A consumer brand of science kits wants a small truck that a child of eight or older builds at home and then runs on salt water. The kit should teach that a metal, air and brine make electricity. It is made under contract and sold through toy shops, so cost matters a good deal: middle of the market, not premium.

The finished truck is a big-wheeled off-roader with a mock engine that visibly works while it drives. It must cope with cluttered floors, run forwards and backwards, and let the child change its stance and look without tools. Refilling the cell must not mean taking the truck apart. Brine will be spilled on it. The child builds it by hand with one small screwdriver, without glue or soldering.

The cell must take the magnesium refill that the brand already sells: a plate 27 x 17 x 0.5 mm with a contact tab 4.7 mm wide that stands out 4.2 mm.

The maker is a toy contractor with a toolroom, plastics moulding, vacuum forming, presses, wire and spring work, pad printing and packing lines. It has regular suppliers of die castings, plating, textiles, motors, electronics and fasteners.

| Need | Target or limit |
|---|---|
| Volume | 60,000 kits a year |
| Size, standing square, any ride height | 145 long x 110 wide x 110 mm high |
| Mass, built | 120 g at most |
| Supply | 1.5 V, 0.09 W running |
| Speed on a level floor | at least 0.08 m/s |
| Slope | 10 degrees |
| One wheel on a block, the others still on the floor | 30 mm block |
| Clearance under the middle of the chassis, highest stance | at least 20 mm |
| Hand pressing on the top | 25 N |
| Torque test about the long axis | 0.34 N m |
| Safety | EN 71-1 and ASTM F963 |

## Design

**What 0.09 watts can move**

The supply decides most of this truck. At 1.5 V, 0.09 W is 60 mA. At the 120 g limit the truck weighs 1.18 N, so a 10 degree slope needs 1.18 x sin 10 = 0.20 N at the tyres, before rolling drag. A second motor would need another 60 mA, so one motor must serve all four wheels and the mock engine.

I choose a 7 x 16.5 mm coreless motor. At 60 mA it turns at about 7,500 rpm and gives 0.06 mN m; at stall it gives 0.25 mN m.

The reduction is 5 x 3.4 x 3.4 x 2.625 x 1.25 = 190 to 1. That gives 40 rpm at a wheel of 22.3 mm radius, or 0.093 m/s. With 65% efficiency to the drive shaft, the shaft has 2.2 mN m running and 9.2 mN m at stall. Two more stages at an assumed 70% together leave 2.2 x 2.625 x 1.25 x 0.7 = 5 mN m at the wheels, or 0.23 N.

A worm would replace three gears. At about 30% efficiency it would leave roughly 0.1 N at 60 mA, and the slope would pull about 100 mA from the cell.

**Keeping four wheels down**

The track is 73 mm, so a 30 mm block under one wheel asks for asin(30/73) = 24 degrees between the axles. Sprung wheels on a rigid frame are the usual answer, but each wheel carries only 0.3 N, which is little to work a spring against pivot friction.

Instead the chassis is split across its middle and twists about the drive shaft, with stops at 45 degrees each way. One straight 52 mm shaft then drives both axles without a universal joint.

A collar slides 4 mm along the neck and puts two 2.3 mm pins into the rear half, either in line or 28 degrees to each side. Between those positions the pins only rest on the rear shells.

In the torque test each pin takes 340 / (2 x 7.3) = 23 N. Unlocked, each of the two stop lugs takes 340 / (2 x 3.7) = 46 N on about 2.4 mm², or 19 MPa in bearing, and the split spigot that carries them sees the whole torque.

**Ride height without big wheels**

The gear case reaches 10.7 mm below the drive shaft. On plain axles, 20 mm of clearance needs wheels of 61 mm. These lose the last reduction as well as leverage, and push with about 0.16 N at 60 mA, where the slope needs 0.20 N.

So each wheel sits on a geared arm 10.8 mm long that swings round the axle. Arms straight down give 22.3 + 10.8 - 10.7 = 22.4 mm. Four fingers in each arm click over pegs on the chassis every 30 degrees. The click holds an estimated 25 to 30 N mm, against about 3 N mm from the truck's weight.

The arm's hub runs 5.8 mm deep in the axle drum and takes the wheel's tilting load. A pinion on the axle's flats drives the wheel, and its two hooks snap into a groove of the axle and keep the arm on.

**A motor that stands up**

Laid lengthwise between the gear case and the twisting neck, the motor, its tags and its pinion would push the rear axle back by 16.5 + 1.2 + 2.6 = 20.3 mm. The truck would grow from 128 to 148 mm, which breaks the 145 mm limit. Standing in a tower it costs only height.

An 8-tooth pinion under it drives a 40-tooth face gear. Two 10 to 34 steps follow, 11 mm apart. The red gear's pinion drives two equal wheels: the lower turns the drive shaft, the upper the crank. The crown gears on the two axles face opposite ways, so both axles turn the same way.

**An engine that does no work**

The mock V8 shows that the cell is running, so it may cost only friction. A flat four-throw crank at 131 rpm moves eight pistons through 7 mm. They rise 5.5 mm out of clear banks.

Each bank hangs on rings round the crank's axis and folds from the V to flat. A moulded finger clicks into a notched spigot at each end of the fold.

Flat banks need the room of the front tyres, so the child must first swing the front arms down two clicks. I accept that rule to keep the truck narrow.

**The wet end**

The cell rides in a tray in a pod at the back, above the rear axle. The tray holds air cathode, fabric and magnesium plate. Its latched cover squeezes the 0.8 mm fabric to 0.5 mm. Slots in the floor let air reach the cathode.

The tray pulls right out for refilling, which also breaks the circuit, so no switch is needed. Two plug-in barrels carry sprung terminals of nickel-plated phosphor bronze, 0.2 mm thick. Swapping the barrels reverses the truck.

A red and a black lead arch from the barrels to the motor, with slack for the twist. Each takes a turn round a post at both ends, so that a pull does not reach the solder. The pod tilts 24 degrees for a second look.

**What is moulded and what is not**

At 60,000 kits a year nearly everything is injection moulded.

- The chassis, rims and pod are ABS, with walls of about 1 mm and about 1 degree of draft. The chassis halves part on the plane of the lengthwise shafts, so the bearings of these are open half bores and need no side core.
- The clear blue arms, banks, front clips, barrel cores and cell case are polycarbonate, which also suits the snapping fingers of the arms and the tray.
- Gears, crank and rods are acetal, because they run dry. They are gated clear of their thrust faces.
- Tyres are TPE rings, stretched over lugs on the rims. Four slides form the tread.
- Shafts are steel wire, 2 and 2.5 mm, cut, knurled under pressed gears and nickel plated against brine.
- The terminals are stamped and the fabric is die cut.

Motor, cathode, magnesium plate and one 2.2 x 13 mm tapping screw are bought.

**Building it on a kitchen table**

1. Gears go on their shafts. The front axle, upper gears, drive shaft and motor are laid in the right front shell, in that order.
2. The left shell closes over them and two clips squeeze the halves together.
3. The engine is built on its crank and pressed on with its nose plate.
4. The lock collar slides on. The rear shells close round the neck, the axle and the pod's hinge, held by one screw and two clips.
5. Arms, pinions, wheels and hub pins follow, and the wetted cell goes in last.

Leads come already soldered. For service, the cell comes out by hand. The gears are hard to reach: an arm of each axle, which its hooks hold to about 80 N, the rear half, the collar and the engine must come off first.

**Against the brief**

- Volume: the processes suit 60,000 kits, but capacity is not shown. Eight rods and eight pistons a truck make 480,000 of each a year, so cavities and press time are to be worked out.
- Cost: open until the tools for 35 different mouldings and the pieces are priced.
- Size: met. 128 mm long with the arms level, 98 mm wide, about 96 mm high with the arms down.
- Mass: met on an estimate of 90 to 102 g; the solid TPE tyres are the largest doubt.
- Supply: met, 1.5 V x 0.06 A = 0.09 W.
- Speed: 0.093 m/s by calculation, met.
- Slope: 0.23 N against 0.20 N at the mass limit. The 0.03 N left must also cover rolling drag and the engine's friction, so both are to be measured before release.
- Block: met with the collar unlocked, 24 degrees of the 45.
- Clearance: met, 22.4 mm.
- Hand on top: strength to be tested, stance missed. A front wheel takes about 8 N with the arms level and pointing outward, and 11 N with the front arms pointing back, which puts up to 21 MPa in its post. The stance does not hold: 8 x 10.8 = 86 N mm pushes level arms past their clicks, and the truck can sink until its belly is 0.8 mm off the floor. The arms are then clicked back by hand. Before release the arms must be made to hold at least 11 x 10.8 + 3 = 122 N mm, four to five times as much as now, and still turn by hand. The model doesn't have this change yet: it still has the weaker clicks.
- Torque test: 19 MPa at the stop lugs by calculation; these and the split spigot are to be tested.
- Refill plate: its outline and tab fit the nest, but the model's plate has a 5.7 x 2 mm corner cut away, which the brief doesn't mention. Uncut, it lies 0.2 mm from the cathode's folded tab, within their play, and can short the cell. The fold must move out or be insulated, unless the brand confirms the cut.
- Spilled brine: shafts and terminals are plated, but the tower's vents and lead slot leave the motor open to splashes. They must be shielded, then tried with brine.
- Building by hand: one screw and no glue. The push needed for the pressed gears is to be tested with children.
- Safety standards: to be tested.

Some weaknesses stay. There is no slip clutch, so a wheel forced round against the others can strip teeth. That must be solved first: each wheel needs a clutch, or teeth worked out to take a child's twist. The front and rear arms on one side cannot both point inward, because the tyres would overlap by 4 mm. Swinging an arm or twisting the chassis also rolls the wheels a little.

design.py (build123d, millimetres) builds the pieces and their assembly, and ends with product, the parts list, where each made piece names the folder of its shop programs. Its other words: bodies: what moves as one, the first standing still; joins: how the copies of a body hold; joints: a tree, each at 0 in the pose drawn; stops: copies that meet at the end of a range; loops: pins that close a linkage; couples: gears, screws, belts and cables; followers: pushed along until they touch; rolls: how it runs on the floor; cables: drawn only; order: each copy with the way it comes from, and how far; show: about six seconds of the product at work; along: threaded on before the wire is fixed; bends: pressed aside as the other moves; limbs: a latch, tab or flap that bends as part of its piece; yearly: how many are made in a year; spec: the ratings, loads, sizes and flows of such a product; drives: what moves each axis; tolerances: datums, sizes and fits that matter, by piece. Part 1 of 3:

FILE: design.py
"""Salt-water fuel cell truck: a four-wheel-drive kit with a twisting chassis, four swing arms and a mock V8.

Chassis pieces are drawn from the middle of the front axle: x runs back along the drive shaft, y to the right, z up.
Pod pieces are drawn from the pod's hinge, engine pieces from the crank axis, wheel pieces from the truck's centre plane.
"""

from functools import cache
from math import acos, atan2, cos, degrees, hypot, pi, radians, sin, sqrt, tan

from build123d import *


# Mouldings and fits
DRAFT = 1
WALL = 1
CLEAR_WALL = 1.1  # polycarbonate
GRIP, FINE_GRIP = 0.04, 0.02  # interference on the diameter, apart from knurls and ribs
KNURL_GRIP = 0.01  # where a thin hub leaves the torque to the knurl
MOTOR_BORE_BAND = 0.03  # either way, so that the pinion is always tight on the motor's smooth shaft
SNAP_ROOM = 0.15  # how far an arm pinion and the cell's cover can be pushed past their catches
CRUSH, CRUSH_R, CRUSH_L = 0.11, 0.3, 1.8  # ribs in the pegs' sockets add twice the moulding's scatter on the diameter
RUN = 0.2  # play of moulded journals, on the diameter
LEAD_IN = 0.3
SHAFT_D, AXLE_D, SHAFT_PLAY = 2, 2.5, 0.12
SHAFT_BORE, AXLE_BORE = SHAFT_D + SHAFT_PLAY, AXLE_D + SHAFT_PLAY
RAMP = 30  # flanks of clicks and lead-ins, well short of locking
GATE_R, GATE_DIMPLE = 4.5, 0.35  # gears are gated clear of their thrust faces
PEG_D, PEG_H = 1.5, 1.6

LOCK_PITCH = 28  # the lock holds the halves in line, or twisted this far either way
TWIST = -LOCK_PITCH
POD_TILT = 24
ARM_DROP = {"front left": 0, "front right": 0, "rear left": 0, "rear right": 30}
WHEEL_TEETH_TURNED = {"front left": 2, "front right": 2, "rear left": 4, "rear right": -1}
CRANK_TEETH_TURNED = 0

# Axes
AXLE_BASE = 62
GEAR_STEP = 11  # drive shaft to red gear, and red gear to crank
CRANK_Z = 2 * GEAR_STEP
MOTOR_X = 24.5
POD_X, POD_Z = 69, 20
TWIST_LIMIT = 45
POD_LIMIT = 24
LOCK_TRAVEL = 4
TRAY_TRAVEL = 28

# Gearing: 5 x 3.4 x 3.4 x 2.625 x 1.25 = 190 to 1, so 7,500 rpm under load gives 40 rpm and 0.09 m/s
PRESSURE = 20
SHIFT, ARM_SHIFT = 0.3, 0.15  # profile shift of the pinions, taken off their mates
TOOTH = (0.85, 1.25, 0.06)  # addendum and dedendum in modules, and mm of backlash off each tooth
ARM_TOOTH = (1, 1.4, 0.13)  # runs free and unbroken with its centres 0.3 mm closer or wider
MOTOR_MODULE, MOTOR_TEETH, FACE_TEETH = 0.4, 8, 40
TOWER_MODULE, SMALL_TEETH, LARGE_TEETH = 0.5, 10, 34
AXLE_MODULE, END_TEETH, CROWN_TEETH = 0.6, 8, 21
ARM_MODULE, ARM_TEETH, RIM_TEETH = 0.8, 12, 15
ARM_LENGTH = ARM_MODULE * (ARM_TEETH + RIM_TEETH) / 2
THRUST = 0.15  # end play at each hub
FACE_THRUST = 0.04  # behind a face gear, where the tooth force pushes it
WHEEL_X0, WHEEL_X1, HUB_X1 = 19.5, 21, 22.3  # shaft wheels
RED_X0, RED_X1 = 23.1, 24.5
END_PINION_X0, END_TEETH_X1, END_PINION_X1 = 5, 7.25, 8.4  # from its axle
DRIVE_SHAFT_L = AXLE_BASE - 2 * END_PINION_X0
AXLE_L, AXLE_FLATS, AXLE_FLATS_Y = 44, 1.8, 17  # two flats at each end drive the arm pinions
AXLE_GROOVE_D, AXLE_GROOVE_Y0, AXLE_GROOVE_Y1 = 2, 10.2, 11.4  # their hooks snap in here
RED_SHAFT_X, RED_SHAFT_L = 17.3, 16
CRANK_SHAFT_X, CRANK_SHAFT_L = 18.5, 17.5

# Motor: a 7 x 16.5 coreless can with a 0.8 shaft
MOTOR_D, MOTOR_L, MOTOR_SHAFT_D, MOTOR_Z = 7, 16.5, 0.8, 32.5
MOTOR_PINION_Z, MOTOR_PINION_L, MOTOR_COLLAR = 29.5, 1.9, 0.7
MOTOR_DROP = 1.5  # it is lowered so far into mesh
TAG_Y, TAG_H = 1.5, 1.2

# Axle drums
DRUM_D, DRUM_W, DRUM_EDGE, DRUM_BAND = 17, 11.8, 0.5, 0.15
DRUM_BOSS_Y, BEARING_D, BEARING_Y = 4.6, 4.6, 9.3
SOCKET_D, SOCKET_Y, SOCKET_PLAY, SOCKET_DRAFT = 7.6, 5.8, 0.12, 0.55  # deep enough to take the wheel's tilting moment
CLICK_R, CLICK_D, CLICK_H, CLICK_PITCH = 7.3, 1.9, 2.5, 30
CLICK_PEGS = [(k + 0.5) * CLICK_PITCH + group for k in range(3) for group in (0, 180)]  # below level

# Front shells
TOWER_X0, TOWER_X1, TOWER_Z0, TOWER_Z1, TOWER_W = 18, 29.5, 8.7, 32.5, 11.5
CASE_X1, CASE_R, BEAD = 26, 10.3, 0.4
SLEEVE_R, CAP_R, CAP_Z, CAP_TOP = 6.1, 6.45, 46, 54
NECK_H, NECK_W = 4, 7.7
CLIP_PEGS, CLIP_PEG_D, CLIP_H = (10.8, 14.7), 2.7, 2.3
NOSE_X, NOSE_T, NOSE_PEG = -23.7, 3, 2
RAIL_Y, RAIL_Z, RAIL_D = 14.3, 11.1, 2.8
CROSS_RIB_X = 16.3
STRUT_Y0, STRUT_Y1, STRUT_X1 = 7.6, 10.5, -21.3
BEAM_W, BEAM_TOP, BEAM_PEG_Z, BEAM_PEG_D = 3.75, 35.4, 32.6, 2.8
FRONT_PEGS = ((-14, 33.7), (15.5, 33.7), (31.5, 16.5), (MOTOR_X + 3.6, 52))
CAP_POST, CAP_POST_D, CAP_ROOM_Y = (MOTOR_X - 2.7, 51.1), 1.8, 2.6  # both leads take a turn round it
PIVOT_D, HUB_D = 7.2, 4.8  # rear spigot that the engine hangs on, and the journal of the crank's wheel
TWIST_NECK_R, KEY_W, KEY_Y = 5.35, 1.8, 6
SPIGOT_R, FLANGE_R, TWIST_LUG_R, TWIST_LUG_W = 3.3, 4.2, 4.1, 2.4
FLANGE_X0, FLANGE_X1, TWIST_LUG_X1 = 36.7, 38.2, 41.7

# Lock collar
LOCK_X, LOCK_T, LOCK_R, LOCK_W = 31, 4, 9.6, 17.5  # pushed back, so locked
LOCK_PIN_R, LOCK_PIN_D, LOCK_PIN_L = 7.3, 2.3, 1.8
LOCK_NIB, LOCK_FINGER = 0.35, (75, 155)
GUIDE_W, GUIDE_L, GUIDE_R, GUIDE_PLAY = 4, 5.6, 4.35, 0.12  # a tongue flush with the neck's underside keeps the collar from cocking

# Rear shells
REAR_X, WING_X1, REAR_H, WING_W = 35, 44.3, 5.5, 12.2
TAB_X, TAB_L, TAB_W, REAR_CLIP_H = 38.6, 3.4, 2.4, 2
UPRIGHT_Y0, UPRIGHT_Y1 = 7, 10
SCREW_X, SCREW_Z, SCREW_Y, SCREW_SEAT_Y, SCREW_D, SCREW_L = 54.6, 7.9, 7.6, 6.6, 2.2, 13  # 2.1 diameters of full thread
TOW_X, TOW_Z = 72, -1.5
TIE_BAR, TIE_BAR_D, TIE_PEG_D = (69.6, 4), 3.9, 1.8
STUD_D, STOP_PIN_D, STOP_PIN_R, STOP_PIN_DROP = 3.2, 2.8, 6.3, 18
POD_NIB_R, POD_NIB_DROP, POD_NIB, POD_NIB_FLANK = 3.9, 42, 0.14, 25

# Arms and wheels, along the axle from the centre plane
ARM_R, ARM_Y0, ARM_Y1, COLLAR_R, COLLAR_Y = 9, 16, 22.3, 6.2, DRUM_W + THRUST
DECK_Y0, DECK_Y1, ARM_BORE = 18, 19, 5.2  # the collar's closed end inside the tub
FINGERS, FINGER_W, ARM_NIB, ARM_NIB_Y = (0, 90, 180, 270), 3.6, 0.4, 13
SLEEVE_D, HOOK_T, HOOK_W = 4.6, 0.9, 1.8  # of the arm pinion
POST_D, POST_Y, PIN_D = 4.6, 31, 2.2
GEAR_Y0, GEAR_Y1 = 19.3, 22
FLANGE_Y, RIM_R, MOUTH_Y, BEAD_R = 22.5, 17.4, 44.5, 19.3
SPOKES = (-5.6, -3.3, 3.3, 5.6)
TYRE_Y, TYRE_R, TYRE_W, SEGMENTS = 36.5, 22.3, 25, 20
TREAD = ((TYRE_R, 3), (22, 5.6), (21.6, 5.7), (21.2, 8.3), (18.7, TYRE_W / 2))  # radius, and distance from the tyre's middle
GROOVE_R, GROOVE_W, POCKET_W, WINDOW_W, WINDOW_L, WINDOW_JOG = 20, 1.4, 2.4, 3.5, 3.1, 0.95
TREAD_DRAFT, TREAD_UNDERCUT = 3, 14  # degrees; the soft tread gives 0.6 mm to let its slides out

# Engine
BANK_ANGLE = 50  # each side of upright; 90 is the flat layout
CYLINDERS = (-13, -6, 1, 8)
BANK_X, BANK_L, BANK_W, BANK_Z0, BANK_Z1 = -2.5, 33.5, 6.5, 11.2, 20.5
TENON_Y, TENON_W, TENON_L, TENON_H = 4.6, 1.4, 0.9, 3
PLATE_W, PLATE_Z0, RING_R = 6.6, 8.5, 4.8
NOSE_PIVOT_D, NOSE_RING_R = 9.6, 6.3
BANK_NIB, BANK_NIB_R, BANK_NOTCH_FLANK, BANK_FINGER_T, BANK_FINGER_L = 0.33, 1, 20, 1.5, 5.8
BANK_PRELOAD = 0.15  # the nib is drawn so far into its notch, and takes up the ring's play
THROW, CRANK_PIN_D, ROD_L, ROD_T, BIG_END_D = 3.5, 2.4, 14, 1.2, 4.4
PISTON_D, PISTON_TOP, PISTON_FOOT, WRIST_D = 4.9, 8.5, -1.7, 1.6
JOURNAL_D, TONGUE_W, TONGUE_T, TONGUE_X1 = 2.8, 2.6, 1.4, 17.6
ENGINE_X0, ENGINE_X1 = BANK_X - BANK_L / 2, BANK_X + BANK_L / 2

# Pod, from its hinge
POD_FRONT, POD_REAR, POD_W, POD_FLOOR, POD_SEAM = -23.5, 11, 21.2, 4.4, 15.7
ROOF_FRONT, ROOF_REAR, ROOF_TOP = -27.2, 4.3, 19.3
KNOBS, KNOB_D, KNOB_Y, KNOB_PEG_D, KNOB_PEG_L = (-18, -1.5), 5.7, 22.3, 2.8, 1.5
CHANNEL_W = 5.2
CHEEK_T = 1.4
BULKHEAD_T = 2
BARREL_Y, BARREL_Z, BARREL_D, BARREL_X0, BARREL_L = 11, 11, 11.2, -35.5, 20
BARREL_PEG_X, BARREL_PEG_Y, BARREL_PEG_D, BARREL_SLOT_W, BARREL_SLOT_L = 2.2, 2.9, 1.7, 1.5, 7.5
CORE_T = 2.4
BARREL_KEY_X, BARREL_KEY_Y, CORE_L = 12.3, 6.7, 18.5  # a wing on one side of the core lets a barrel in only with its leaf face down
LEAD_POST_X, LEAD_POST_D = 8.2, 1.8  # the lead takes a turn round it

# Cell
TRAY_X0, TRAY_X1, TRAY_W, TRAY_Z0, TRAY_SEAM, LID_Z = -14.5, 18.5, 15, 8.6, 14, 15.5
TRAY_LEAN, TRAY_LEAD_IN = 10, 1
TRAY_CLICK_X, TRAY_CLICK_W, TRAY_NIB = -11, 3, 0.27
GUIDE_PEG, GUIDE_PEG_L = (7, 11), 2.4
LATCH_X0, LATCH_X1, LATCH_Y, LATCH_BARB, LATCH_TOP = -2.5, 1.5, 12, 0.4, 17
NAIL_W, NAIL_H = 8, 1.5
CATHODE_T, FABRIC_T, ANODE_T = 0.8, 0.8, 0.5
FABRIC_SEAT = 0.5  # what the cover squeezes the fabric to; it is drawn at its free thickness
CELL_X0, CELL_X1, CELL_W, CELL_TAB_X1, CELL_TAB_Y = -12.3, 14.7, 8.5, -7.6, 12.7
CATHODE_INSET = 1  # the fabric reaches this far past the cathode all round
CATHODE_Z = TRAY_Z0 + CLEAR_WALL
FABRIC_Z = CATHODE_Z + CATHODE_T
ANODE_Z = FABRIC_Z + FABRIC_SEAT

# Terminal: straight lengths from the leg to the tip, and the bends between them
TERMINAL_T, TERMINAL_W, TERMINAL_R, TERMINAL_LEG_X = 0.2, 3, 0.4, 11.5
TERMINAL_RUNS, TERMINAL_BENDS = (2.4, 10.4, 2.6, 2), (-90, -25, 60)  # its knee gives 0.5 mm and presses with 0.8 N
LEAD_D, LEAD_GAP = 0.8, 2.6  # the gap is what the core leaves open of a barrel's slot
LEAD_PINCH, LEAD_PINCH_X = 0.7, 10.6  # keeps the turn of a lead tight on its post

CUT = Mode.SUBTRACT
SIDE = Plane.XZ  # the split of the shells: sketches in x and z grow to the left
END = Plane.YZ  # sketches in y and z grow to the rear


# Sketches and features that many pieces share


def outline(*corners):
    """A polygon through (a, b), or (a, b, radius) where a corner is rounded."""
    clockwise = sum(a[0] * b[1] - a[1] * b[0] for a, b in zip(corners, corners[1:] + corners[:1])) < 0
    with BuildSketch() as sketch:
        Polygon(*[c[:2] for c in corners[:: -1 if clockwise else 1]], align=None)
        for corner in corners:
            if len(corner) == 3:
                fillet(sketch.vertices().sort_by_distance(corner[:2])[0], corner[2])
    return sketch.sketch


def upright(*half):
    """An outline that is symmetric left and right."""
    return outline(*half, *[(-c[0], *c[1:]) for c in reversed(half) if c[0]])


def lengthwise(*half):
    """An outline that is symmetric about its first axis."""
    return outline(*half, *[(c[0], -c[1], *c[2:]) for c in reversed(half) if c[1]])


def slab(a0, a1, b0, b1, radius=0):
    return outline(*[(a, b, radius) if radius else (a, b) for a, b in ((a0, b0), (a1, b0), (a1, b1), (a0, b1))])


def square(side):
    return slab(-side / 2, side / 2, -side / 2, side / 2)


def discs(d, *centres):
    with BuildSketch() as sketch:
        with Locations(*(centres or [(0, 0)])):
            Circle(d / 2)
    return sketch.sketch


def link(d, a, b):
    """A bar with round ends from a to b."""
    with BuildSketch() as sketch:
        SlotCenterPoint(center=(Vector(a) + Vector(b)) / 2, point=b, height=d)
    return sketch.sketch


def polar(r, angle, centre=(0, 0)):
    return centre[0] + r * cos(radians(angle)), centre[1] + r * sin(radians(angle))


def sector(r0, r1, angles):
    with BuildSketch() as sketch:
        Circle(r1)
        Circle(r0, mode=CUT)
        add(outline((0, 0), *[polar(2 * r1, a) for a in (angles[0], sum(angles) / 2, angles[1])]), mode=Mode.INTERSECT)
    return sketch.sketch


def level(z):
    return Plane.XY.offset(z)


def along(direction, x=0, y=0, z=0):
    return Plane((x, y, z), z_dir=direction)


def pad(plane, sketch, height, mode=Mode.ADD, taper=DRAFT):
    """A pad or pocket that narrows away from its plane; a negative height grows behind the plane."""
    with BuildPart() as feature:
        extrude(sketch, abs(height), dir=(0, 0, 1))
        draft(feature.faces().filter_by(Plane.XY, reverse=True), Plane.XY, taper)
        if height < 0:
            mirror(about=Plane.XY, mode=Mode.REPLACE)
    add(plane * feature.part, mode=mode)


def prism(plane, sketch, height, mode=Mode.ADD):
    extrude((plane * sketch).faces(), height, dir=plane.z_dir, mode=mode)


def turned(profile, plane=Plane.XY, mode=Mode.ADD, arc=360):
    """A profile of (radius, height) revolved about the plane's normal."""
    revolve((plane.location * (Plane.XZ * outline(*profile))).faces(), Axis(plane.origin, plane.z_dir), arc, mode=mode)


def peg(plane, d, height, mode=Mode.ADD):
    turned([(0, 0), (d / 2, 0), (d / 2, height - LEAD_IN), (d / 2 - LEAD_IN, height), (0, height)], plane, mode)


def socket(plane, d, depth):
    """A hole with a lead-in, sunk along the plane's normal."""
    turned([(0, 0), (d / 2 + LEAD_IN / 2, 0), (d / 2, LEAD_IN), (d / 2, depth), (0, depth)], plane, CUT)


def ramp(rise, angle=RAMP):
    """The length of a flank or lead-in that rises so far."""
    return rise / tan(radians(angle))


def crush_ribs(plane, centres, depth):
    """Ribs along the plane's normal that run out to a point at its mouth."""
    for a, b in centres:
        turned([(0, 0.1), (CRUSH_R, 0.8), (CRUSH_R, depth), (0, depth)], plane.shift_origin(plane.from_local_coords((a, b))))


def ribbed_socket(plane, peg_d, depth, grip=FINE_GRIP, ribs=CRUSH_L):
    """A socket that grips its peg's tip by four ribs, short enough for a thumb to push it home."""
    ribs = min(ribs, depth)
    socket(plane, peg_d - grip, depth)
    crush_ribs(plane.offset(depth - ribs), [polar(peg_d / 2 - CRUSH + CRUSH_R, angle) for angle in (45, 135, 225, 315)], ribs)


def lump(side, width, end, mode=Mode.ADD):
    """A body of a left shell: its side outline, drafted away from the split, trimmed to an end outline."""
    with BuildPart() as body:
        pad(SIDE, side, width)
        prism(END.offset(-50), end, 150, Mode.INTERSECT)
    add(body.part, mode=mode)


def barrel(x0, x1, r, z=0, mode=Mode.ADD):
    """The left half of a cylinder along x, with drafted ends."""
    lump(slab(x0, x1, z - r - 1, z + r + 1), r + 1, discs(2 * r, (0, z)), mode)


# Gears


def spur(module, teeth, shift, phase=0, tooth=TOOTH):
    """Involute teeth, the first one on +x unless turned by phase teeth."""
    addendum, dedendum, backlash = tooth
    pitch_r = module * teeth / 2
    base_r = pitch_r * cos(radians(PRESSURE))
    root_r, tip_r = pitch_r + module * (shift - dedendum), pitch_r + module * (shift + addendum)
    involute = lambda angle: tan(angle) - angle
    at_base = (module * (pi / 2 + 2 * shift * tan(radians(PRESSURE))) - backlash) / (2 * pitch_r) + involute(radians(PRESSURE))
    half = lambda r: degrees(at_base - involute(acos(min(1, base_r / r))))
    start_r = base_r if base_r > root_r + 0.1 else root_r
    flank = (start_r, (start_r + tip_r) / 2, tip_r)
    step = 360 / teeth
    with BuildSketch() as sketch:
        with BuildLine():
            for middle in [(k + phase) * step for k in range(teeth)]:
                for way in (-1, 1):
                    ThreePointArc(*[polar(r, middle + way * half(r)) for r in flank])
                    if start_r > root_r:
                        Line(*[polar(r, middle + way * half(start_r)) for r in (root_r, start_r)])
                Line(polar(tip_r, middle - half(tip_r)), polar(tip_r, middle + half(tip_r)))
                Line(polar(root_r, middle + half(start_r)), polar(root_r, middle + step - half(start_r)))
        make_face()
    return sketch.sketch


def face_root(module, pinion_teeth):
    """From a pinion's axis to the root of the face teeth that it drives."""
    return module * (pinion_teeth / 2 + SHIFT + 1.05)


def face_teeth(module, teeth, r0, r1):
    """Face teeth that stand on z = 0 with a gap on +x; their flanks lean further toward the rim.

    They are tall enough to keep a contact ratio of 1.1 when all the play has moved them off their pinion.
    """
    height = 2.1 * module
    with BuildPart() as tooth:
        for r, root, tip in ((r0, 1.9, 0.7), (r1, 2.8, 0.42)):
            with BuildSketch(END.offset(r)):
                add(upright((module * root / 2, 0), (module * tip / 2, height)))
        loft(ruled=True)
    with PolarLocations(0, teeth, 180 / teeth):
        add(tooth.part)


def gate_dimple(z):
    turned([(0, 0), (1.2, 0), (0.9, GATE_DIMPLE), (0, GATE_DIMPLE)], along((0, 0, -1), GATE_R, 0, z), CUT)


def make_motor_pinion():
    with BuildPart() as pinion:
        prism(level(0), spur(MOTOR_MODULE, MOTOR_TEETH, SHIFT), MOTOR_PINION_L)
        prism(level(MOTOR_PINION_L), discs(4.3), MOTOR_COLLAR)
        socket(along((0, 0, -1), z=MOTOR_PINION_L + MOTOR_COLLAR), MOTOR_SHAFT_D - GRIP, MOTOR_PINION_L + MOTOR_COLLAR)
    return pinion.part


YELLOW_X, YELLOW_R = MOTOR_X + face_root(MOTOR_MODULE, MOTOR_TEETH), 9.1
YELLOW_PINION_L = YELLOW_X - HUB_X1 - THRUST + FACE_THRUST
YELLOW_HUB_L = TOWER_X1 - WALL - FACE_THRUST - YELLOW_X


def make_yellow_gear():
    """Face gear and pinion; z points forward from the root of the face teeth."""
    with BuildPart() as gear:
        prism(level(0), discs(2 * YELLOW_R), -WALL)
        face_teeth(MOTOR_MODULE, FACE_TEETH, 7.85, 8.9)
        prism(level(0), spur(TOWER_MODULE, SMALL_TEETH, SHIFT, 0.5), YELLOW_PINION_L)
        prism(level(0), discs(4), -YELLOW_HUB_L)
        socket(level(-YELLOW_HUB_L), SHAFT_BORE, YELLOW_HUB_L + YELLOW_PINION_L)
    return gear.part


HUB_X0 = TOWER_X0 + WALL + THRUST


def make_red_gear():
    """Wheel and pinion; z is the chassis's x."""
    hub_end = CASE_X1 - WALL - THRUST
    with BuildPart() as gear:
        prism(level(RED_X0), spur(TOWER_MODULE, LARGE_TEETH, -SHIFT), RED_X1 - RED_X0)
        prism(level(HUB_X0), spur(TOWER_MODULE, SMALL_TEETH, SHIFT, 0.5), RED_X0 - HUB_X0)
        prism(level(RED_X1), discs(5.4), hub_end - RED_X1)
        socket(level(HUB_X0), SHAFT_BORE, hub_end - HUB_X0)
        gate_dimple(RED_X1)
    return gear.part


def shaft_wheel():
    prism(level(WHEEL_X0), spur(TOWER_MODULE, LARGE_TEETH, -SHIFT), WHEEL_X1 - WHEEL_X0)
    prism(level(HUB_X0), discs(6), WHEEL_X0 - HUB_X0)
    prism(level(WHEEL_X1), discs(HUB_D), HUB_X1 - WHEEL_X1)


def make_drive_gear():
    with BuildPart() as gear:
        shaft_wheel()
        socket(level(HUB_X0), SHAFT_D - GRIP, HUB_X1 - HUB_X0)
    return gear.part


def make_crank_gear():
    """Its long hub runs in the tower's wall, and has a slot for the crankshaft's tongue."""
    nose = ENGINE_X1 + 0.3
    with BuildPart() as gear:
        shaft_wheel()
        gate_dimple(WHEEL_X1)
        pad(level(HUB_X0), discs(HUB_D), nose - HUB_X0, taper=0.6)
        socket(along((0, 0, -1), z=HUB_X1), SHAFT_D - GRIP, HUB_X1 - CRANK_SHAFT_X)
        pad(level(nose), slab(-TONGUE_W / 2 - 0.1, TONGUE_W / 2 + 0.1, -TONGUE_T / 2 - 0.1, TONGUE_T / 2 + 0.1), CRANK_SHAFT_X - nose, CUT, 0.6)
        pad(level(nose), slab(-TONGUE_W / 2 - 0.3, TONGUE_W / 2 + 0.3, -TONGUE_T / 2 - 0.4, TONGUE_T / 2 + 0.4), 0.55, CUT, RAMP)
    return gear.part


END_PINION_L, END_TEETH_L, END_COLLAR_D = END_PINION_X1 - END_PINION_X0, END_TEETH_X1 - END_PINION_X0, 5.2


def make_end_pinion():
    """It bears on a small boss that stands clear of the collar's gate."""
    with BuildPart() as pinion:
        prism(level(0), spur(AXLE_MODULE, END_TEETH, SHIFT), END_TEETH_L)
        prism(level(END_TEETH_L), discs(END_COLLAR_D), END_PINION_L - GATE_DIMPLE - END_TEETH_L)
        prism(level(END_PINION_L), discs(3.4), -GATE_DIMPLE)
        socket(along((0, 0, -1), z=END_PINION_L), SHAFT_D - KNURL_GRIP, END_PINION_L)
    return pinion.part


CROWN_Y = face_root(AXLE_MODULE, END_TEETH)
CROWN_BACK, CROWN_FRONT = CROWN_Y - DRUM_BOSS_Y + FACE_THRUST, CROWN_Y + DRUM_BOSS_Y - THRUST


def make_crown_gear():
    """z points from the root of the teeth across the drum; the hub fills the drum from boss to boss."""
    with BuildPart() as gear:
        prism(level(0), discs(14.3), -WALL)
        face_teeth(AXLE_MODULE, CROWN_TEETH, 6.1, 7.05)
        pad(level(0), discs(4.9), CROWN_FRONT)
        prism(level(-WALL), discs(5.4), CROWN_BACK + WALL)
        socket(level(CROWN_BACK), AXLE_D - FINE_GRIP, CROWN_FRONT - CROWN_BACK)
    return gear.part


HOOK_Y = AXLE_GROOVE_Y1 - SNAP_ROOM
PINION_FLATS = AXLE_FLATS + FINE_GRIP


def pinion_bore():
    """From the barbs out to the face of the arm pinion."""
    with BuildPart() as bore:
        pad(level(HOOK_Y), discs(AXLE_D + FINE_GRIP), GEAR_Y1 - HOOK_Y, taper=-0.55)
        prism(level(HOOK_Y), slab(-PINION_FLATS / 2, PINION_FLATS / 2, -AXLE_D, AXLE_D), GEAR_Y1 - HOOK_Y, Mode.INTERSECT)
    return bore.part


def make_arm_pinion():
    """Driven by the axle's flats and stopped by their shoulders. Two hooks snap into the axle's groove and keep the arm on against about 80 N."""
    teeth_y, tip_y, r, barb_r = GEAR_Y0 + 0.1, AXLE_GROOVE_Y0 + 0.05, AXLE_D / 2, (AXLE_GROOVE_D + FINE_GRIP) / 2
    with BuildPart() as pinion:
        # Hooks
        turned([(barb_r, AXLE_FLATS_Y), (r + HOOK_T + 0.1, AXLE_FLATS_Y), (r + HOOK_T - 0.05, tip_y + 0.5), (r + 0.55, tip_y), (r + 0.03, tip_y), (barb_r, tip_y + ramp(r - barb_r))])
        pad(level(AXLE_FLATS_Y), slab(-HOOK_W / 2, HOOK_W / 2, -SLEEVE_D, SLEEVE_D), tip_y - AXLE_FLATS_Y, Mode.INTERSECT, 0.55)
        pad(level(teeth_y), discs(SLEEVE_D), AXLE_FLATS_Y - teeth_y, taper=0.55)
        prism(level(teeth_y), spur(ARM_MODULE, ARM_TEETH, ARM_SHIFT, tooth=ARM_TOOTH), GEAR_Y1 - teeth_y)
        add(pinion_bore(), mode=CUT)
        prism(SIDE.offset(-0.6), upright((PINION_FLATS / 2 + 0.2, AXLE_FLATS_Y), (PINION_FLATS / 2, AXLE_FLATS_Y + 0.6)), 1.2, CUT)
    return pinion.part


def shaft(length, d=SHAFT_D):
    """Steel wire with chamfered ends; it is knurled where gears are pressed on."""
    with BuildPart() as wire:
        Cylinder(d / 2, length, align=(Align.CENTER, Align.CENTER, Align.MIN))
        chamfer(wire.edges().filter_by(GeomType.CIRCLE), 0.2)
    return wire.part


def make_drive_shaft():
    return shaft(DRIVE_SHAFT_L)


def make_axle():
    with BuildPart() as axle:
        add(shaft(AXLE_L, AXLE_D))
        for way in (-1, 1):
            outward = along((0, 0, way), z=AXLE_L / 2)
            prism(outward.offset(AXLE_FLATS_Y), square(2 * AXLE_D) - slab(-AXLE_FLATS / 2, AXLE_FLATS / 2, -AXLE_D, AXLE_D), AXLE_L / 2 - AXLE_FLATS_Y, CUT)
            prism(outward.offset(AXLE_GROOVE_Y0), discs(2 * AXLE_D) - discs(AXLE_GROOVE_D), AXLE_GROOVE_Y1 - AXLE_GROOVE_Y0, CUT)
    return axle.part


def make_red_gear_shaft():
    return shaft(RED_SHAFT_L)


def make_crank_gear_shaft():
    return shaft(CRANK_SHAFT_L)


# Bought parts

MOTOR_ROTOR_L = 13


def make_motor_case():
    with BuildPart() as case:
        Cylinder(MOTOR_D / 2, MOTOR_L, align=(Align.CENTER, Align.CENTER, Align.MIN))
        chamfer(case.edges().filter_by(GeomType.CIRCLE), 0.2)
        prism(level(0), discs(MOTOR_SHAFT_D + 0.06), 1, CUT)
        prism(level(1), discs(5.4), MOTOR_ROTOR_L + 0.2, CUT)
        for y in (-TAG_Y, TAG_Y):  # solder tags
            prism(level(MOTOR_L), slab(-0.5, 0.5, y - 0.2, y + 0.2), TAG_H)
    return case.part


def make_motor_rotor():
    with BuildPart() as rotor:
        prism(level(1.1), discs(5.2), MOTOR_ROTOR_L)
        prism(level(1.1), discs(MOTOR_SHAFT_D), MOTOR_PINION_Z - MOTOR_Z - 1.1)
    return rotor.part


def make_screw():
    with BuildPart() as screw:
        turned([(0, -SCREW_L), (0.2, -SCREW_L), (SCREW_D / 2, 1.76 - SCREW_L), (SCREW_D / 2, 0), (2.1, 0), (2.1, 1.06), (1.4, 1.83), (0, 1.83)])
        for arm in (slab(-1, 1, -0.25, 0.25), slab(-0.25, 0.25, -1, 1)):
            prism(level(0.9), arm, 1, CUT)
    return screw.part


# Chassis


def drum_outside(x):
    with BuildPart() as drum:
        pad(SIDE, discs(DRUM_D, (x, 0)), DRUM_W)
        fillet(drum.edges().sort_by(Axis.Y)[0], DRUM_EDGE)
    add(drum.part)


def drum_inside(x, outward):
    """Room for the crown gear and its pinion, the axle's bearing, and the socket and clicks of an arm that points outward (+1 or -1) along x."""
    axle = along((0, -1, 0), x)
    pad(SIDE, discs(DRUM_D - 2 * WALL, (x, 0)), DRUM_W - WALL, CUT)
    pad(SIDE.offset(DRUM_W - WALL), discs(SOCKET_D + 2 * WALL + 0.1, (x, 0)), DRUM_BOSS_Y - DRUM_W + WALL)
    mouth, floor = SOCKET_D / 2, SOCKET_D / 2 - (DRUM_W - SOCKET_Y) * tan(radians(SOCKET_DRAFT))
    bearing = [(BEARING_D / 2 + 0.05, SOCKET_Y), (BEARING_D / 2, BEARING_Y - LEAD_IN), (BEARING_D / 2 - LEAD_IN, BEARING_Y), (AXLE_BORE / 2, BEARING_Y), (AXLE_BORE / 2, DRUM_BOSS_Y + 0.5), (AXLE_BORE / 2 + LEAD_IN, DRUM_BOSS_Y)]
    turned([(0, DRUM_W), (mouth + LEAD_IN / 2, DRUM_W), (mouth, DRUM_W - LEAD_IN), (floor, SOCKET_Y), *bearing, (0, DRUM_BOSS_Y)], axle, CUT)
    for r, reach in ((CROWN_Y + 0.1, END_TEETH_X1), (END_COLLAR_D / 2 + RUN, END_PINION_X1)):
        prism(along((-outward, 0, 0), x), discs(2 * r), reach + RUN, CUT)
    for drop in CLICK_PEGS:
        reach, fall = polar(CLICK_R, drop)
        peg(along((0, -1, 0), x + outward * reach, DRUM_EDGE - DRUM_W, -fall), CLICK_D, CLICK_H + DRUM_EDGE)


def beam_underside(y):
    """The beam's flank is the stop of the banks in their V."""
    return CRANK_Z + (PLATE_W + 0.02 + y * cos(radians(BANK_ANGLE))) / sin(radians(BANK_ANGLE))


STRUT = ((-7, -2.8), (-20, 3.2), (NOSE_X, 8.8), (NOSE_X, CRANK_Z - PLATE_W - 0.02), (STRUT_X1, CRANK_Z - PLATE_W - 0.02), (STRUT_X1, 9.2), (-18.5, 5.6), (-7, 0.2))
MOTOR_HALF = Plane((MOTOR_X, 0, 0), x_dir=(-1, 0, 0))
LEAD_SLOT = (1.4, 3)
GUIDE_X0 = LOCK_X - LOCK_TRAVEL - GUIDE_L


def lock_nib(x, spare=0):
    """Side outline of the ridge on the collar's finger, which points down into the neck."""
    tip, foot = TWIST_NECK_R - LOCK_NIB - spare, 0.2 + ramp(0.7)
    return outline((x - foot, tip + 0.7), (x + foot, tip + 0.7), (x + 0.2, tip), (x - 0.2, tip))


def motor_vents():
    return [slab(MOTOR_X + way * 1.8, MOTOR_X + way * 3.3, TOWER_Z1 + 0.6, CAP_Z - 0.3) for way in (-1, 1)]


@cache
def front_half():
    """What both front shells have, drawn as the left one."""
    motor_top = MOTOR_Z + MOTOR_L + 0.05
    with BuildPart() as shell:
        # Axle drum and ribbed neck
        drum_outside(0)
        lump(slab(5, TOWER_X0 + 0.5, -NECK_H, NECK_H), NECK_W, upright((NECK_W + 0.1, -4.1, 3.6), (NECK_W + 0.1, 4.1, 3.6)))
        for x0, x1 in ((5, 9.6), (10.6, 11.6), (12.6, 13.6)):
            lump(slab(x0, x1, -3.7, 3.7), 9, link(6.6, (-5.4, 0), (5.4, 0)))
        # Gear case with its two beads, and the tower with its rims
        for x0, x1, r in ((TOWER_X0, CASE_X1, CASE_R), (TOWER_X0, TOWER_X0 + 1.2, CASE_R + BEAD), (CASE_X1 - 1.2, CASE_X1, CASE_R + BEAD)):
            lump(slab(x0, x1, -12, TOWER_Z0 + 0.8), 12, link(2 * r, (0, 0), (0, 20)))
        for x0, x1, top, wide in ((TOWER_X0, TOWER_X1, TOWER_Z1, TOWER_W), (TOWER_X0, TOWER_X0 + 1.2, TOWER_Z1 + 0.3, TOWER_W + BEAD), (TOWER_X1 - 1.3, TOWER_X1, TOWER_Z1 + 1.4, TOWER_W + BEAD)):
            lump(slab(x0, x1, TOWER_Z0, top), wide, upright((wide + 1, 0), (wide + 1, top - 2.6), (wide - 2.6, top + 1)))
        # Motor sleeve and cap
        turned([(0, TOWER_Z1 - 0.7), (SLEEVE_R, TOWER_Z1 - 0.4), (SLEEVE_R, CAP_Z - 0.2), (SLEEVE_R - 0.2, CAP_Z), (CAP_R, CAP_Z + 0.3), (CAP_R, CAP_TOP - 1.3, 0.5), (4.7, CAP_TOP - 0.2), (0, CAP_TOP)], MOTOR_HALF, arc=180)
        # Spine and bosses that carry the rear ends of the gear shafts
        pad(SIDE, slab(TOWER_X1 - 0.5, 33.5, TOWER_Z0, 24.8), 2.6)
        barrel(TOWER_X1, 34.4, 2.25, GEAR_STEP)
        barrel(TOWER_X1, 37.3, 2.25, CRANK_Z)
        # Twist neck with the lock's key, and the spigot with its flange and stop lugs
        barrel(CASE_X1 - 0.5, REAR_X - THRUST, TWIST_NECK_R)
        prism(SIDE.offset(TWIST_NECK_R - 0.5), slab(CASE_X1 - 0.5, REAR_X - 0.3, -KEY_W / 2, KEY_W / 2), KEY_Y - TWIST_NECK_R + 0.5)
        barrel(REAR_X - 1, WING_X1, SPIGOT_R)
        barrel(FLANGE_X0, FLANGE_X1, FLANGE_R)
        prism(SIDE, slab(FLANGE_X0 + 0.5, TWIST_LUG_X1, -TWIST_LUG_R, TWIST_LUG_R), TWIST_LUG_W / 2)
        # Engine cradle: spigot, beam, rail and strut
        peg(along((-1, 0, 0), TOWER_X0 + 0.5, 0, CRANK_Z), PIVOT_D, TOWER_X0 + 0.5 - ENGINE_X1 - THRUST)
        lump(slab(NOSE_X, TOWER_X0 + 2, beam_underside(1), BEAM_TOP), BEAM_W, upright((0.5, beam_underside(0.5)), (5, beam_underside(5)), (5, 40)))
        peg(along((-1, 0, 0), NOSE_X + 0.5, 0, BEAM_PEG_Z), BEAM_PEG_D, NOSE_PEG + 0.5)
        pad(SIDE, slab(CROSS_RIB_X, TOWER_X0 + 0.6, RAIL_Z - 2.35, RAIL_Z + 2.35), RAIL_Y - 0.65, taper=0.6)
        turned([(0, CROSS_RIB_X + 0.2), (2.18, CROSS_RIB_X + 0.2), (2.18, TOWER_X0 - 0.2), (1.95, TOWER_X0), (1.95, 24.5, 1.7), (0, 24.5)], along((1, 0, 0), 0, 0.65 - RAIL_Y, RAIL_Z))
        pad(SIDE.offset(TOWER_W - 0.8), slab(CROSS_RIB_X + 0.4, 24.6, RAIL_Z - 2.05, RAIL_Z + 2.05, 1.7), RAIL_Y - TOWER_W + 0.15)
        peg(along((-1, 0, 0), CROSS_RIB_X + 0.5, -RAIL_Y, RAIL_Z), RAIL_D, CROSS_RIB_X + 0.5 - NOSE_X + NOSE_PEG)
        prism(SIDE.offset(STRUT_Y0), outline(*STRUT), STRUT_Y1 - STRUT_Y0)
        pad(SIDE.offset(STRUT_Y1), slab(NOSE_X, STRUT_X1, RAIL_Z - 1.6, RAIL_Z + 1.6), RAIL_Y - STRUT_Y1)
        # Split pegs for the clips
        for x in CLIP_PEGS:
            for way in (-1, 1):
                peg(along((0, 0, way), x, 0, way * (NECK_H - 0.5)), CLIP_PEG_D, CLIP_H + 0.5)
        split(bisect_by=SIDE, keep=Keep.TOP)
        # Rooms
        drum_inside(0, -1)
        lump(slab(END_PINION_X1 + 1.5, TOWER_X0 - 0.2, 1 - NECK_H, NECK_H - 1), NECK_W - 1.1, upright((NECK_W - 0.9, -3.1, 2.6), (NECK_W - 0.9, 3.1, 2.6)), CUT)
        for x1, z0 in ((HUB_X1 + 1.2, -12), (CASE_X1 - WALL, 1.7)):  # the case's back is thick where the neck bends it
            lump(slab(TOWER_X0 + WALL, x1, z0, TOWER_Z0 + 2), 12, link(2 * (CASE_R - WALL), (0, 0), (0, 20)), CUT)
        pad(SIDE, slab(TOWER_X0 + WALL, TOWER_X1 - WALL, TOWER_Z0 + WALL, TOWER_Z1 - WALL + 0.1), CASE_R - WALL + 0.7, CUT, 0.6)
        barrel(CASE_X1 + 0.2, REAR_X - 2.5, TWIST_NECK_R - 1.5, mode=CUT)
        # A rib behind the yellow gear's rim keeps its teeth in mesh
        pad(SIDE.offset(CASE_R - 0.2), slab(YELLOW_X + WALL + 0.05, TOWER_X1 - 0.5, 29.7, TOWER_Z1 - 0.5), 0.2 - CASE_R, taper=0.55)
        # Way for the lock's tongue: a slot under the neck, through the case's back and along a rib inside
        pad(SIDE.offset(8.5), slab(GUIDE_X0 - 0.1, HUB_X1 + 1.5, -5.2, -3.7), -8.5, taper=0.55)
        prism(SIDE, slab(GUIDE_X0 - 0.5, REAR_X, -TWIST_NECK_R - THRUST, -SPIGOT_R - RUN), (GUIDE_W + GUIDE_PLAY) / 2, CUT)
        for x in (LOCK_X + LOCK_T / 2, LOCK_X + LOCK_T / 2 - LOCK_TRAVEL):  # the lock's two clicks
            prism(SIDE, lock_nib(x, 0.04), 3, CUT)
        pad(SIDE, slab(TOWER_X1 + 0.2, 32.4, 13.3, 14.7), 1.5, CUT)
        for x0, x1 in ((-21, -16), (-12, 0), (1.5, 13.5)):
            prism(SIDE, slab(x0, x1, 33, BEAM_TOP - WALL), 1.6, CUT)
        # Motor seat: two rings round the can and a ledge at each end of it
        seat = (MOTOR_D - GRIP) / 2
        turned([(0, 30), (2.6, 30), (2.6, MOTOR_Z), (seat, MOTOR_Z), (seat, MOTOR_Z + 2), (5, MOTOR_Z + 2.3), (5, motor_top - 2.1), (seat, motor_top - 1.8), (seat, motor_top), (0, motor_top)], MOTOR_HALF, CUT, 180)
        # Room for the leads' turn round their post, and a slot above it that pinches them
        pad(SIDE, slab(CAP_POST[0] - 2.2, MOTOR_X + LEAD_SLOT[0] / 2, motor_top - 0.5, CAP_TOP - WALL - 0.1), CAP_ROOM_Y, CUT, 0.55)
        for z0, wide in ((CAP_TOP - 1.5, LEAD_PINCH), (CAP_TOP - 0.4, LEAD_SLOT[0])):
            prism(SIDE, slab(MOTOR_X - wide / 2, MOTOR_X + wide / 2, z0, CAP_TOP + 1), LEAD_SLOT[1], CUT)
        # Half bores
        prism(END.offset(5), discs(SHAFT_BORE), WING_X1, CUT)
        prism(END.offset(RED_SHAFT_X - THRUST), discs(SHAFT_BORE, (0, GEAR_STEP)), RED_SHAFT_L + 2 * THRUST, CUT)
        prism(END.offset(MOTOR_X), discs(SHAFT_BORE, (0, CRANK_Z)), CRANK_SHAFT_X + CRANK_SHAFT_L + RUN - MOTOR_X, CUT)
        prism(END.offset(ENGINE_X1), discs(HUB_D + RUN, (0, CRANK_Z)), 6, CUT)
    return shell.part


def make_front_shell_left():
    with BuildPart() as shell:
        add(front_half())
        for x, z in FRONT_PEGS:
            peg(along((0, 1, 0), x, 0, z), PEG_D, PEG_H)
        pad(SIDE.offset(CAP_ROOM_Y), discs(CAP_POST_D + 0.11, CAP_POST), -2 * CAP_ROOM_Y, taper=0.55)
        peg(along((0, 1, 0), CAP_POST[0], CAP_ROOM_Y, CAP_POST[1]), CAP_POST_D, PEG_H)
    return shell.part


def make_front_shell_right():
    with BuildPart() as shell:
        add(front_half())
        for x, z in FRONT_PEGS:
            ribbed_socket(along((0, -1, 0), x, 0, z), PEG_D, PEG_H + 0.1)
        ribbed_socket(along((0, -1, 0), CAP_POST[0], -CAP_ROOM_Y, CAP_POST[1]), CAP_POST_D, PEG_H + 0.1)
        # Only the left shell has a ledge over the motor
        prism(level(MOTOR_Z + MOTOR_L), discs(MOTOR_D + RUN, (MOTOR_X, 0)), MOTOR_DROP + 0.1, CUT)
        for vent in motor_vents():
            pad(SIDE, vent, CAP_R, CUT, 0.6)
        mirror(about=SIDE, mode=Mode.REPLACE)
    return shell.part


FRONT_CLIP_X1, CLIP_TOOTH_H = 17.4, 1.6


def make_front_clip():
    """Squeezes the split pegs of the front shells together; drawn as the upper one."""
    middle = sum(CLIP_PEGS) / 2
    with BuildPart() as clip:
        prism(level(NECK_H), slab(6.2, FRONT_CLIP_X1, -2.6, 2.6, 0.7), CLIP_H)
        for x, reach in ((middle - 3, 3.5), (middle, 5.2), (middle + 3, 3.5)):
            prism(level(NECK_H), slab(x - 0.8, x + 0.8, -reach, reach, 0.4), CLIP_TOOTH_H)
        prism(SIDE.offset(-6), discs(DRUM_D + 0.3), 12, CUT)
        prism(END, slab(-6, 6, 0, 10), 6.9, CUT)
        for x in CLIP_PEGS:
            ribbed_socket(along((0, 0, 1), x, 0, NECK_H), CLIP_PEG_D, CLIP_H)
    return clip.part


NOSE_FACE = NOSE_X - NOSE_T
NOSE_HUB_Z = CRANK_Z - 1
BANK_NIB_CENTRE = NOSE_PIVOT_D / 2 - BANK_NIB + BANK_NIB_R

def make_nose_plate():
    """Three-armed plate that ties the rails and the beam together and carries the engine's front."""
    hub, back, face = (0, NOSE_HUB_Z), END.offset(NOSE_X), END.offset(NOSE_FACE)
    with BuildPart() as plate:
        pad(back, discs(16, hub), -NOSE_T)
        pad(back, slab(-BEAM_W, BEAM_W, NOSE_HUB_Z, BEAM_TOP + 0.5, 0.8), -NOSE_T)
        prism(face, slab(-2.4, 2.4, NOSE_HUB_Z + 8, BEAM_PEG_Z), 0.9, CUT)
        for way in (-1, 1):
            tip = (way * RAIL_Y, RAIL_Z)
            spot = lambda share: (tip[0] * share, NOSE_HUB_Z + (RAIL_Z - NOSE_HUB_Z) * share)
            pad(back, link(5.4, hub, tip), -NOSE_T)
            prism(face, link(3.2, spot(0.56), spot(0.77)), 1.2, CUT)
            for share in (0.56, 0.665, 0.77):  # mock spring in each arm
                prism(face.offset(1.2), Pos(spot(share)) * Rot(Z=degrees(atan2(tip[1] - NOSE_HUB_Z, tip[0]))) * slab(-0.45, 0.45, -1.8, 1.8), -0.8)
            turned([(0, 0), (2.1, 0), (2.1, 0.3), (1.2, 1), (0, 1)], along((-1, 0, 0), NOSE_FACE, *tip))
            ribbed_socket(along((-1, 0, 0), NOSE_X, *tip), RAIL_D, NOSE_PEG + 0.1, GRIP)
        # Hub cap with three slots, and a mock screw head over the beam's socket
        turned([(0, 0), (6, 0), (5.6, 1), (0, 1.2)], along((-1, 0, 0), NOSE_FACE, *hub))
        for angle in (90, 210, 330):
            prism(face.offset(-0.6), link(1, polar(1.8, angle, hub), polar(4.2, angle, hub)), -1, CUT)
        turned([(0, 0), (2.1, 0), (2.05, 1.3), (1.5, 2), (0, 2)], along((-1, 0, 0), NOSE_FACE + 0.9, 0, BEAM_PEG_Z))
        prism(face.offset(-0.6), slab(-2.5, 2.5, BEAM_PEG_Z - 0.4, BEAM_PEG_Z + 0.4), -1, CUT)
        ribbed_socket(along((-1, 0, 0), NOSE_X, 0, BEAM_PEG_Z), BEAM_PEG_D, NOSE_PEG + 0.1, GRIP)
        # Spigot for the banks' rings, notched for the V and the flat layout and bored for the crankshaft
        length = ENGINE_X0 - THRUST - NOSE_X
        r, apex = NOSE_PIVOT_D / 2, BANK_NIB_CENTRE - BANK_NIB_R / cos(radians(BANK_NOTCH_FLANK))
        turned([(0, 0), (r + 0.02, 0), (r - 0.02, length - LEAD_IN), (r - LEAD_IN, length), (0, length)], along((1, 0, 0), NOSE_X, 0, CRANK_Z))
        notch = lengthwise((apex, 0), (apex + 0.8, ramp(0.8, BANK_NOTCH_FLANK)))
        for angle in (BANK_ANGLE, 90, -BANK_ANGLE, -90):
            prism(back, Pos(0, CRANK_Z) * Rot(Z=angle - 90) * notch, length, CUT)
        pad(END.offset(ENGINE_X0 - THRUST), discs(JOURNAL_D + RUN + 0.1, (0, CRANK_Z)), -6.2, CUT, 0.6)
        socket(along((-1, 0, 0), ENGINE_X0 - THRUST, 0, CRANK_Z), JOURNAL_D + RUN + 0.1, LEAD_IN + 0.01)
    return plate.part


LOCK_BORE_R = TWIST_NECK_R + RUN / 2


def make_lock_collar():
    """Keyed to the front neck; pushed back, its two pins enter the rear shells and lock the twist."""
    front, middle = END.offset(LOCK_X), END.offset(LOCK_X + LOCK_T / 2)
    top, finger_r = TOWER_Z0 - 0.3, LOCK_BORE_R + 1.1
    with BuildPart() as collar:
        prism(front, discs(2 * LOCK_R), LOCK_T)
        prism(front, slab(-LOCK_R, LOCK_R, top, LOCK_R + 1), LOCK_T, CUT)
        prism(middle.offset(-0.55), slab(-LOCK_W, LOCK_W, -4.4, 4.4), 1.1)
        for z in (-3.8, -1.3, 1.3, 3.8):  # finger ribs
            prism(level(z - 0.6), slab(LOCK_X, LOCK_X + LOCK_T, 0.4 - LOCK_W, LOCK_W - 0.4, 1), 1.2)
        for y in (-LOCK_PIN_R, LOCK_PIN_R):
            peg(along((1, 0, 0), LOCK_X + LOCK_T, y), LOCK_PIN_D, LOCK_PIN_L)
        for angles in ((25, 50), (205, 235), (305, 335)):  # cored out
            prism(front, sector(finger_r, LOCK_R - 1.1, angles), LOCK_T - 1.2, CUT)
        prism(front, discs(2 * LOCK_BORE_R), LOCK_T, CUT)
        prism(front, slab(-KEY_Y - 0.1, KEY_Y + 0.1, -KEY_W / 2 - 0.1, KEY_W / 2 + 0.1), LOCK_T, CUT)
        # The guide tongue, and a shoulder at its root that stops on the gear case
        under = slab(-GUIDE_W / 2, GUIDE_W / 2, -LOCK_R, 0)
        prism(front, sector(GUIDE_R, LOCK_BORE_R + 0.5, (200, 340)) & under, LOCK_T)
        prism(front, sector(GUIDE_R, TWIST_NECK_R, (200, 340)) & under, -GUIDE_L)
        prism(front, sector(GUIDE_R, finger_r + 0.3, (200, 340)) & under, CASE_X1 + LOCK_TRAVEL - LOCK_X)
        # A finger over the neck clicks at both ends of the travel
        prism(front, sector(finger_r, LOCK_R - 1.35, (LOCK_FINGER[0] - 12, LOCK_FINGER[1])) & slab(-LOCK_R, LOCK_R, 0, top - WALL), LOCK_T, CUT)
        prism(front, sector(TWIST_NECK_R, finger_r + 0.5, (LOCK_FINGER[0] - 12, LOCK_FINGER[0])), LOCK_T, CUT)
        prism(SIDE.offset(-0.8), lock_nib(middle.origin.X), 1.6)
    return collar.part


LOCK_SOCKETS = [polar(LOCK_PIN_R, 180 + k * LOCK_PITCH) for k in (-1, 0, 1)]
STOP_PIN, POD_NIB_AT = polar(STOP_PIN_R, 180 + STOP_PIN_DROP), polar(POD_NIB_R, 180 + POD_NIB_DROP)
POD_REST_Z = POD_Z + POD_FLOOR - 0.01  # the level pod rests on the uprights, not on its stop pins
UPRIGHT = ((58.3, 6.6), (62.2, 14.6), (60.1, 17, 1), (59.6, POD_REST_Z, 0.5), (62.6, POD_REST_Z), (65.5, 23.1), (72, 23.4, 2.8), (72, 17.5, 2), (69.6, 15.5), (70.6, 11.5), (69.6, 3))
TOW_EYE = ((68, 6), (TOW_X + 6, TOW_Z - 0.6, 3), (67, -6.2))


def pod_nib(height, foot):
    """Profile of the flat cone that clicks the pod, from foot to height above the upright's face."""
    return [(0, foot), (0.25 + ramp(height - foot, POD_NIB_FLANK), foot), (0.25, height), (0, height)]


def plinth(grown=0):
    """The back of the drum and the tie bar, which lie behind the upright and so are drafted the other way."""
    return (discs(DRUM_D + 0.5 + grown, (AXLE_BASE, 0)) & outline((AXLE_BASE, 0), (57.6, 11), (66, 13), (78, 4), (71, -8))) + discs(TIE_BAR_D + grown, TIE_BAR)


@cache
def rear_half():
    """What both rear shells have, drawn as the left one."""
    pivot, spare = (POD_X, POD_Z), degrees(RUN / 3 / STOP_PIN_R)
    with BuildPart() as shell:
        # Drum, neck and ribbed wing
        drum_outside(AXLE_BASE)
        pad(SIDE, discs(DRUM_D + 2 * DRUM_BAND, (AXLE_BASE, 0)), UPRIGHT_Y0 + 0.6)
        lump(slab(REAR_X, 57, -REAR_H, REAR_H), 8.6, upright((8.7, -REAR_H - 0.2, 2.9), (8.7, REAR_H + 0.2, 2.9)))
        lump(slab(52.6, 57, -4.4, 4.4), 10, link(8.4, (-5.7, 0), (5.7, 0)))
        lump(slab(REAR_X, WING_X1 - 0.3, -5, 5), 13, link(8.4, (4.2 - WING_W, 0), (WING_W - 4.2, 0)))
        for x0, x1 in ((REAR_X, 36.2), (37.4, 40.6), (41.8, 43)):
            lump(slab(x0, x1, -5, 5), 13.5, link(9.4, (4.2 - WING_W, 0), (WING_W - 4.2, 0)))
        for rise, knee, wide in ((0.15, 49.2, 5.2), (0.3, 47.4, 4)):  # two stepped panels over and under the neck
            with BuildPart() as panel:
                pad(SIDE, slab(45.3, 56, -REAR_H - rise, REAR_H + rise), wide + 1)
                prism(level(-10), lengthwise((45.3, wide), (knee, wide), (knee + 1.3, wide - 1.3), (56, wide - 1.3)), 20, Mode.INTERSECT)
            add(panel.part)
        prism(SIDE.offset(8), discs(5, (48.3, 0)), 2.3)
        prism(SIDE.offset(10.3), discs(3.1, (48.3, 0)), -1.5, CUT)
        # Screw tube, skid bar, tie bar and tow eye
        pad(SIDE, link(4.6, (SCREW_X, SCREW_Z), (SCREW_X + 0.9, SCREW_Z - 3.4)), SCREW_Y)
        pad(SIDE, discs(2.2, (57.2, -7.3)), UPRIGHT_Y0 + 0.5)
        pad(SIDE.offset(UPRIGHT_Y0), plinth(), -UPRIGHT_Y0, taper=0.6)
        prism(SIDE.offset(UPRIGHT_Y0), plinth(), 0.6)
        pad(SIDE.offset(UPRIGHT_Y0), outline(*TOW_EYE), UPRIGHT_Y1 - UPRIGHT_Y0)
        prism(SIDE.offset(UPRIGHT_Y0), discs(2.2, (TOW_X, TOW_Z)), UPRIGHT_Y1 - UPRIGHT_Y0, CUT)
        # Upright: the pod's hinge eye, the slot that limits its tilt, and a panel of three mock louvres
        pad(SIDE.offset(UPRIGHT_Y0), outline(*UPRIGHT), UPRIGHT_Y1 - UPRIGHT_Y0)
        pad(SIDE.offset(UPRIGHT_Y1), discs(5.5, pivot), 1)
        pad(SIDE.offset(UPRIGHT_Y0), discs(STUD_D + RUN + 0.08, pivot), UPRIGHT_Y1 + 1 - UPRIGHT_Y0, CUT, 0.6)
        for tilt in (0, POD_LIMIT):  # dimples for the pod's nib
            x, z = polar(POD_NIB_R, 180 + POD_NIB_DROP - tilt, pivot)
            turned(pod_nib(POD_NIB + 0.02, 0), along((0, -1, 0), x, -UPRIGHT_Y0, z), CUT)
        with BuildSketch(SIDE.offset(UPRIGHT_Y0)):
            with BuildLine(mode=Mode.PRIVATE) as swing:
                CenterArc(pivot, STOP_PIN_R, 180 + STOP_PIN_DROP - POD_LIMIT + spare, POD_LIMIT - 2 * spare)
            SlotArc(swing.line.edge(), STOP_PIN_D + RUN)
        extrude(amount=UPRIGHT_Y1 - UPRIGHT_Y0, mode=CUT)
        prism(SIDE.offset(UPRIGHT_Y1), outline((64.2, 8.6, 0.5), (69.5, 8.6, 0.5), (69.7, 11.6), (69, 14.8, 0.5), (65.2, 14.4, 0.5)), -0.25, CUT)
        for z in (9.6, 11.3, 13):
            prism(SIDE.offset(UPRIGHT_Y1), link(0.9, (65.8, z), (68.4, z + 0.6)), -0.65, CUT)
        # Split tabs for the clips
        prism(SIDE, slab(TAB_X - TAB_L / 2, TAB_X + TAB_L / 2, -REAR_H - REAR_CLIP_H + 0.2, REAR_H + REAR_CLIP_H - 0.2, 0.3), TAB_W / 2)
        # Rooms
        drum_inside(AXLE_BASE, 1)
        room = REAR_H - WALL
        lump(slab(WING_X1 + 0.2, 52.1, -room, room), 7.5, upright((7.7, -room - 0.2, 2.4), (7.7, room + 0.2, 2.4)), CUT)
        lump(slab(FLANGE_X0 - THRUST, WING_X1 - 1.5, -room, room), 7.3, upright((7.5, -room - 0.2, 2.4), (7.5, room + 0.2, 2.4)), CUT)
        lump(slab(FLANGE_X0 - THRUST, WING_X1 - 1.5, -4, 4), 12, link(6.2, (4.2 - WING_W, 0), (WING_W - 4.2, 0)), CUT)
        # Stops that the spigot's lugs meet at full twist
        edge = [polar(hypot(r, TWIST_LUG_W / 2), 90 + TWIST_LIMIT + degrees(atan2(TWIST_LUG_W / 2 + 0.02, r))) for r in (SPIGOT_R + RUN - 0.15, 7.6)]
        for way in (-1, 1):
            block = [*edge, (-6.5, 4.6), (-10.6, 2.6), (-10.8, edge[0][1] - 0.2)]
            lump(slab(FLANGE_X1 + 2 * THRUST, TWIST_LUG_X1, -room - 0.2, room + 0.2), 11, outline(*[(y, way * z) for y, z in block]))
        # Half bores, and three sockets for the lock's pin
        prism(END.offset(REAR_X - 1), discs(2 * SPIGOT_R + RUN), WING_X1 - REAR_X + 2, CUT)
        prism(END.offset(WING_X1), discs(SHAFT_BORE + 0.05), 12, CUT)
        for y, z in LOCK_SOCKETS:
            socket(along((1, 0, 0), REAR_X, y, z), LOCK_PIN_D + RUN, LOCK_PIN_L + RUN)
    return shell.part


SCREW_PILOT = 0.8 * SCREW_D


def make_rear_shell_left():
    with BuildPart() as shell:
        add(rear_half())
        peg(along((0, 1, 0), TIE_BAR[0], 0, TIE_BAR[1]), TIE_PEG_D, PEG_H)
        pad(SIDE, discs(SCREW_PILOT + 0.08, (SCREW_X, SCREW_Z)), SCREW_Y, CUT, 0.6)
    return shell.part


def make_rear_shell_right():
    with BuildPart() as shell:
        add(rear_half())
        # The tie bar is a full boss round its socket, on the side of the drum that the crown gear leaves free
        pad(SIDE.offset(DRUM_W - WALL), discs(TIE_BAR_D, TIE_BAR) & discs(DRUM_D - WALL, (AXLE_BASE, 0)), WALL - DRUM_W, taper=0.6)
        ribbed_socket(along((0, -1, 0), TIE_BAR[0], 0, TIE_BAR[1]), TIE_PEG_D, PEG_H + 0.4)
        pad(SIDE, discs(SCREW_D + 0.3, (SCREW_X, SCREW_Z)), SCREW_Y, CUT, 0.6)
        prism(SIDE.offset(SCREW_SEAT_Y), discs(4.7, (SCREW_X, SCREW_Z)), SCREW_Y - SCREW_SEAT_Y, CUT)
        mirror(about=SIDE, mode=Mode.REPLACE)
    return shell.part


REAR_CLIP_X0, CLIP_LUG_H = REAR_X + 0.4, 1.4
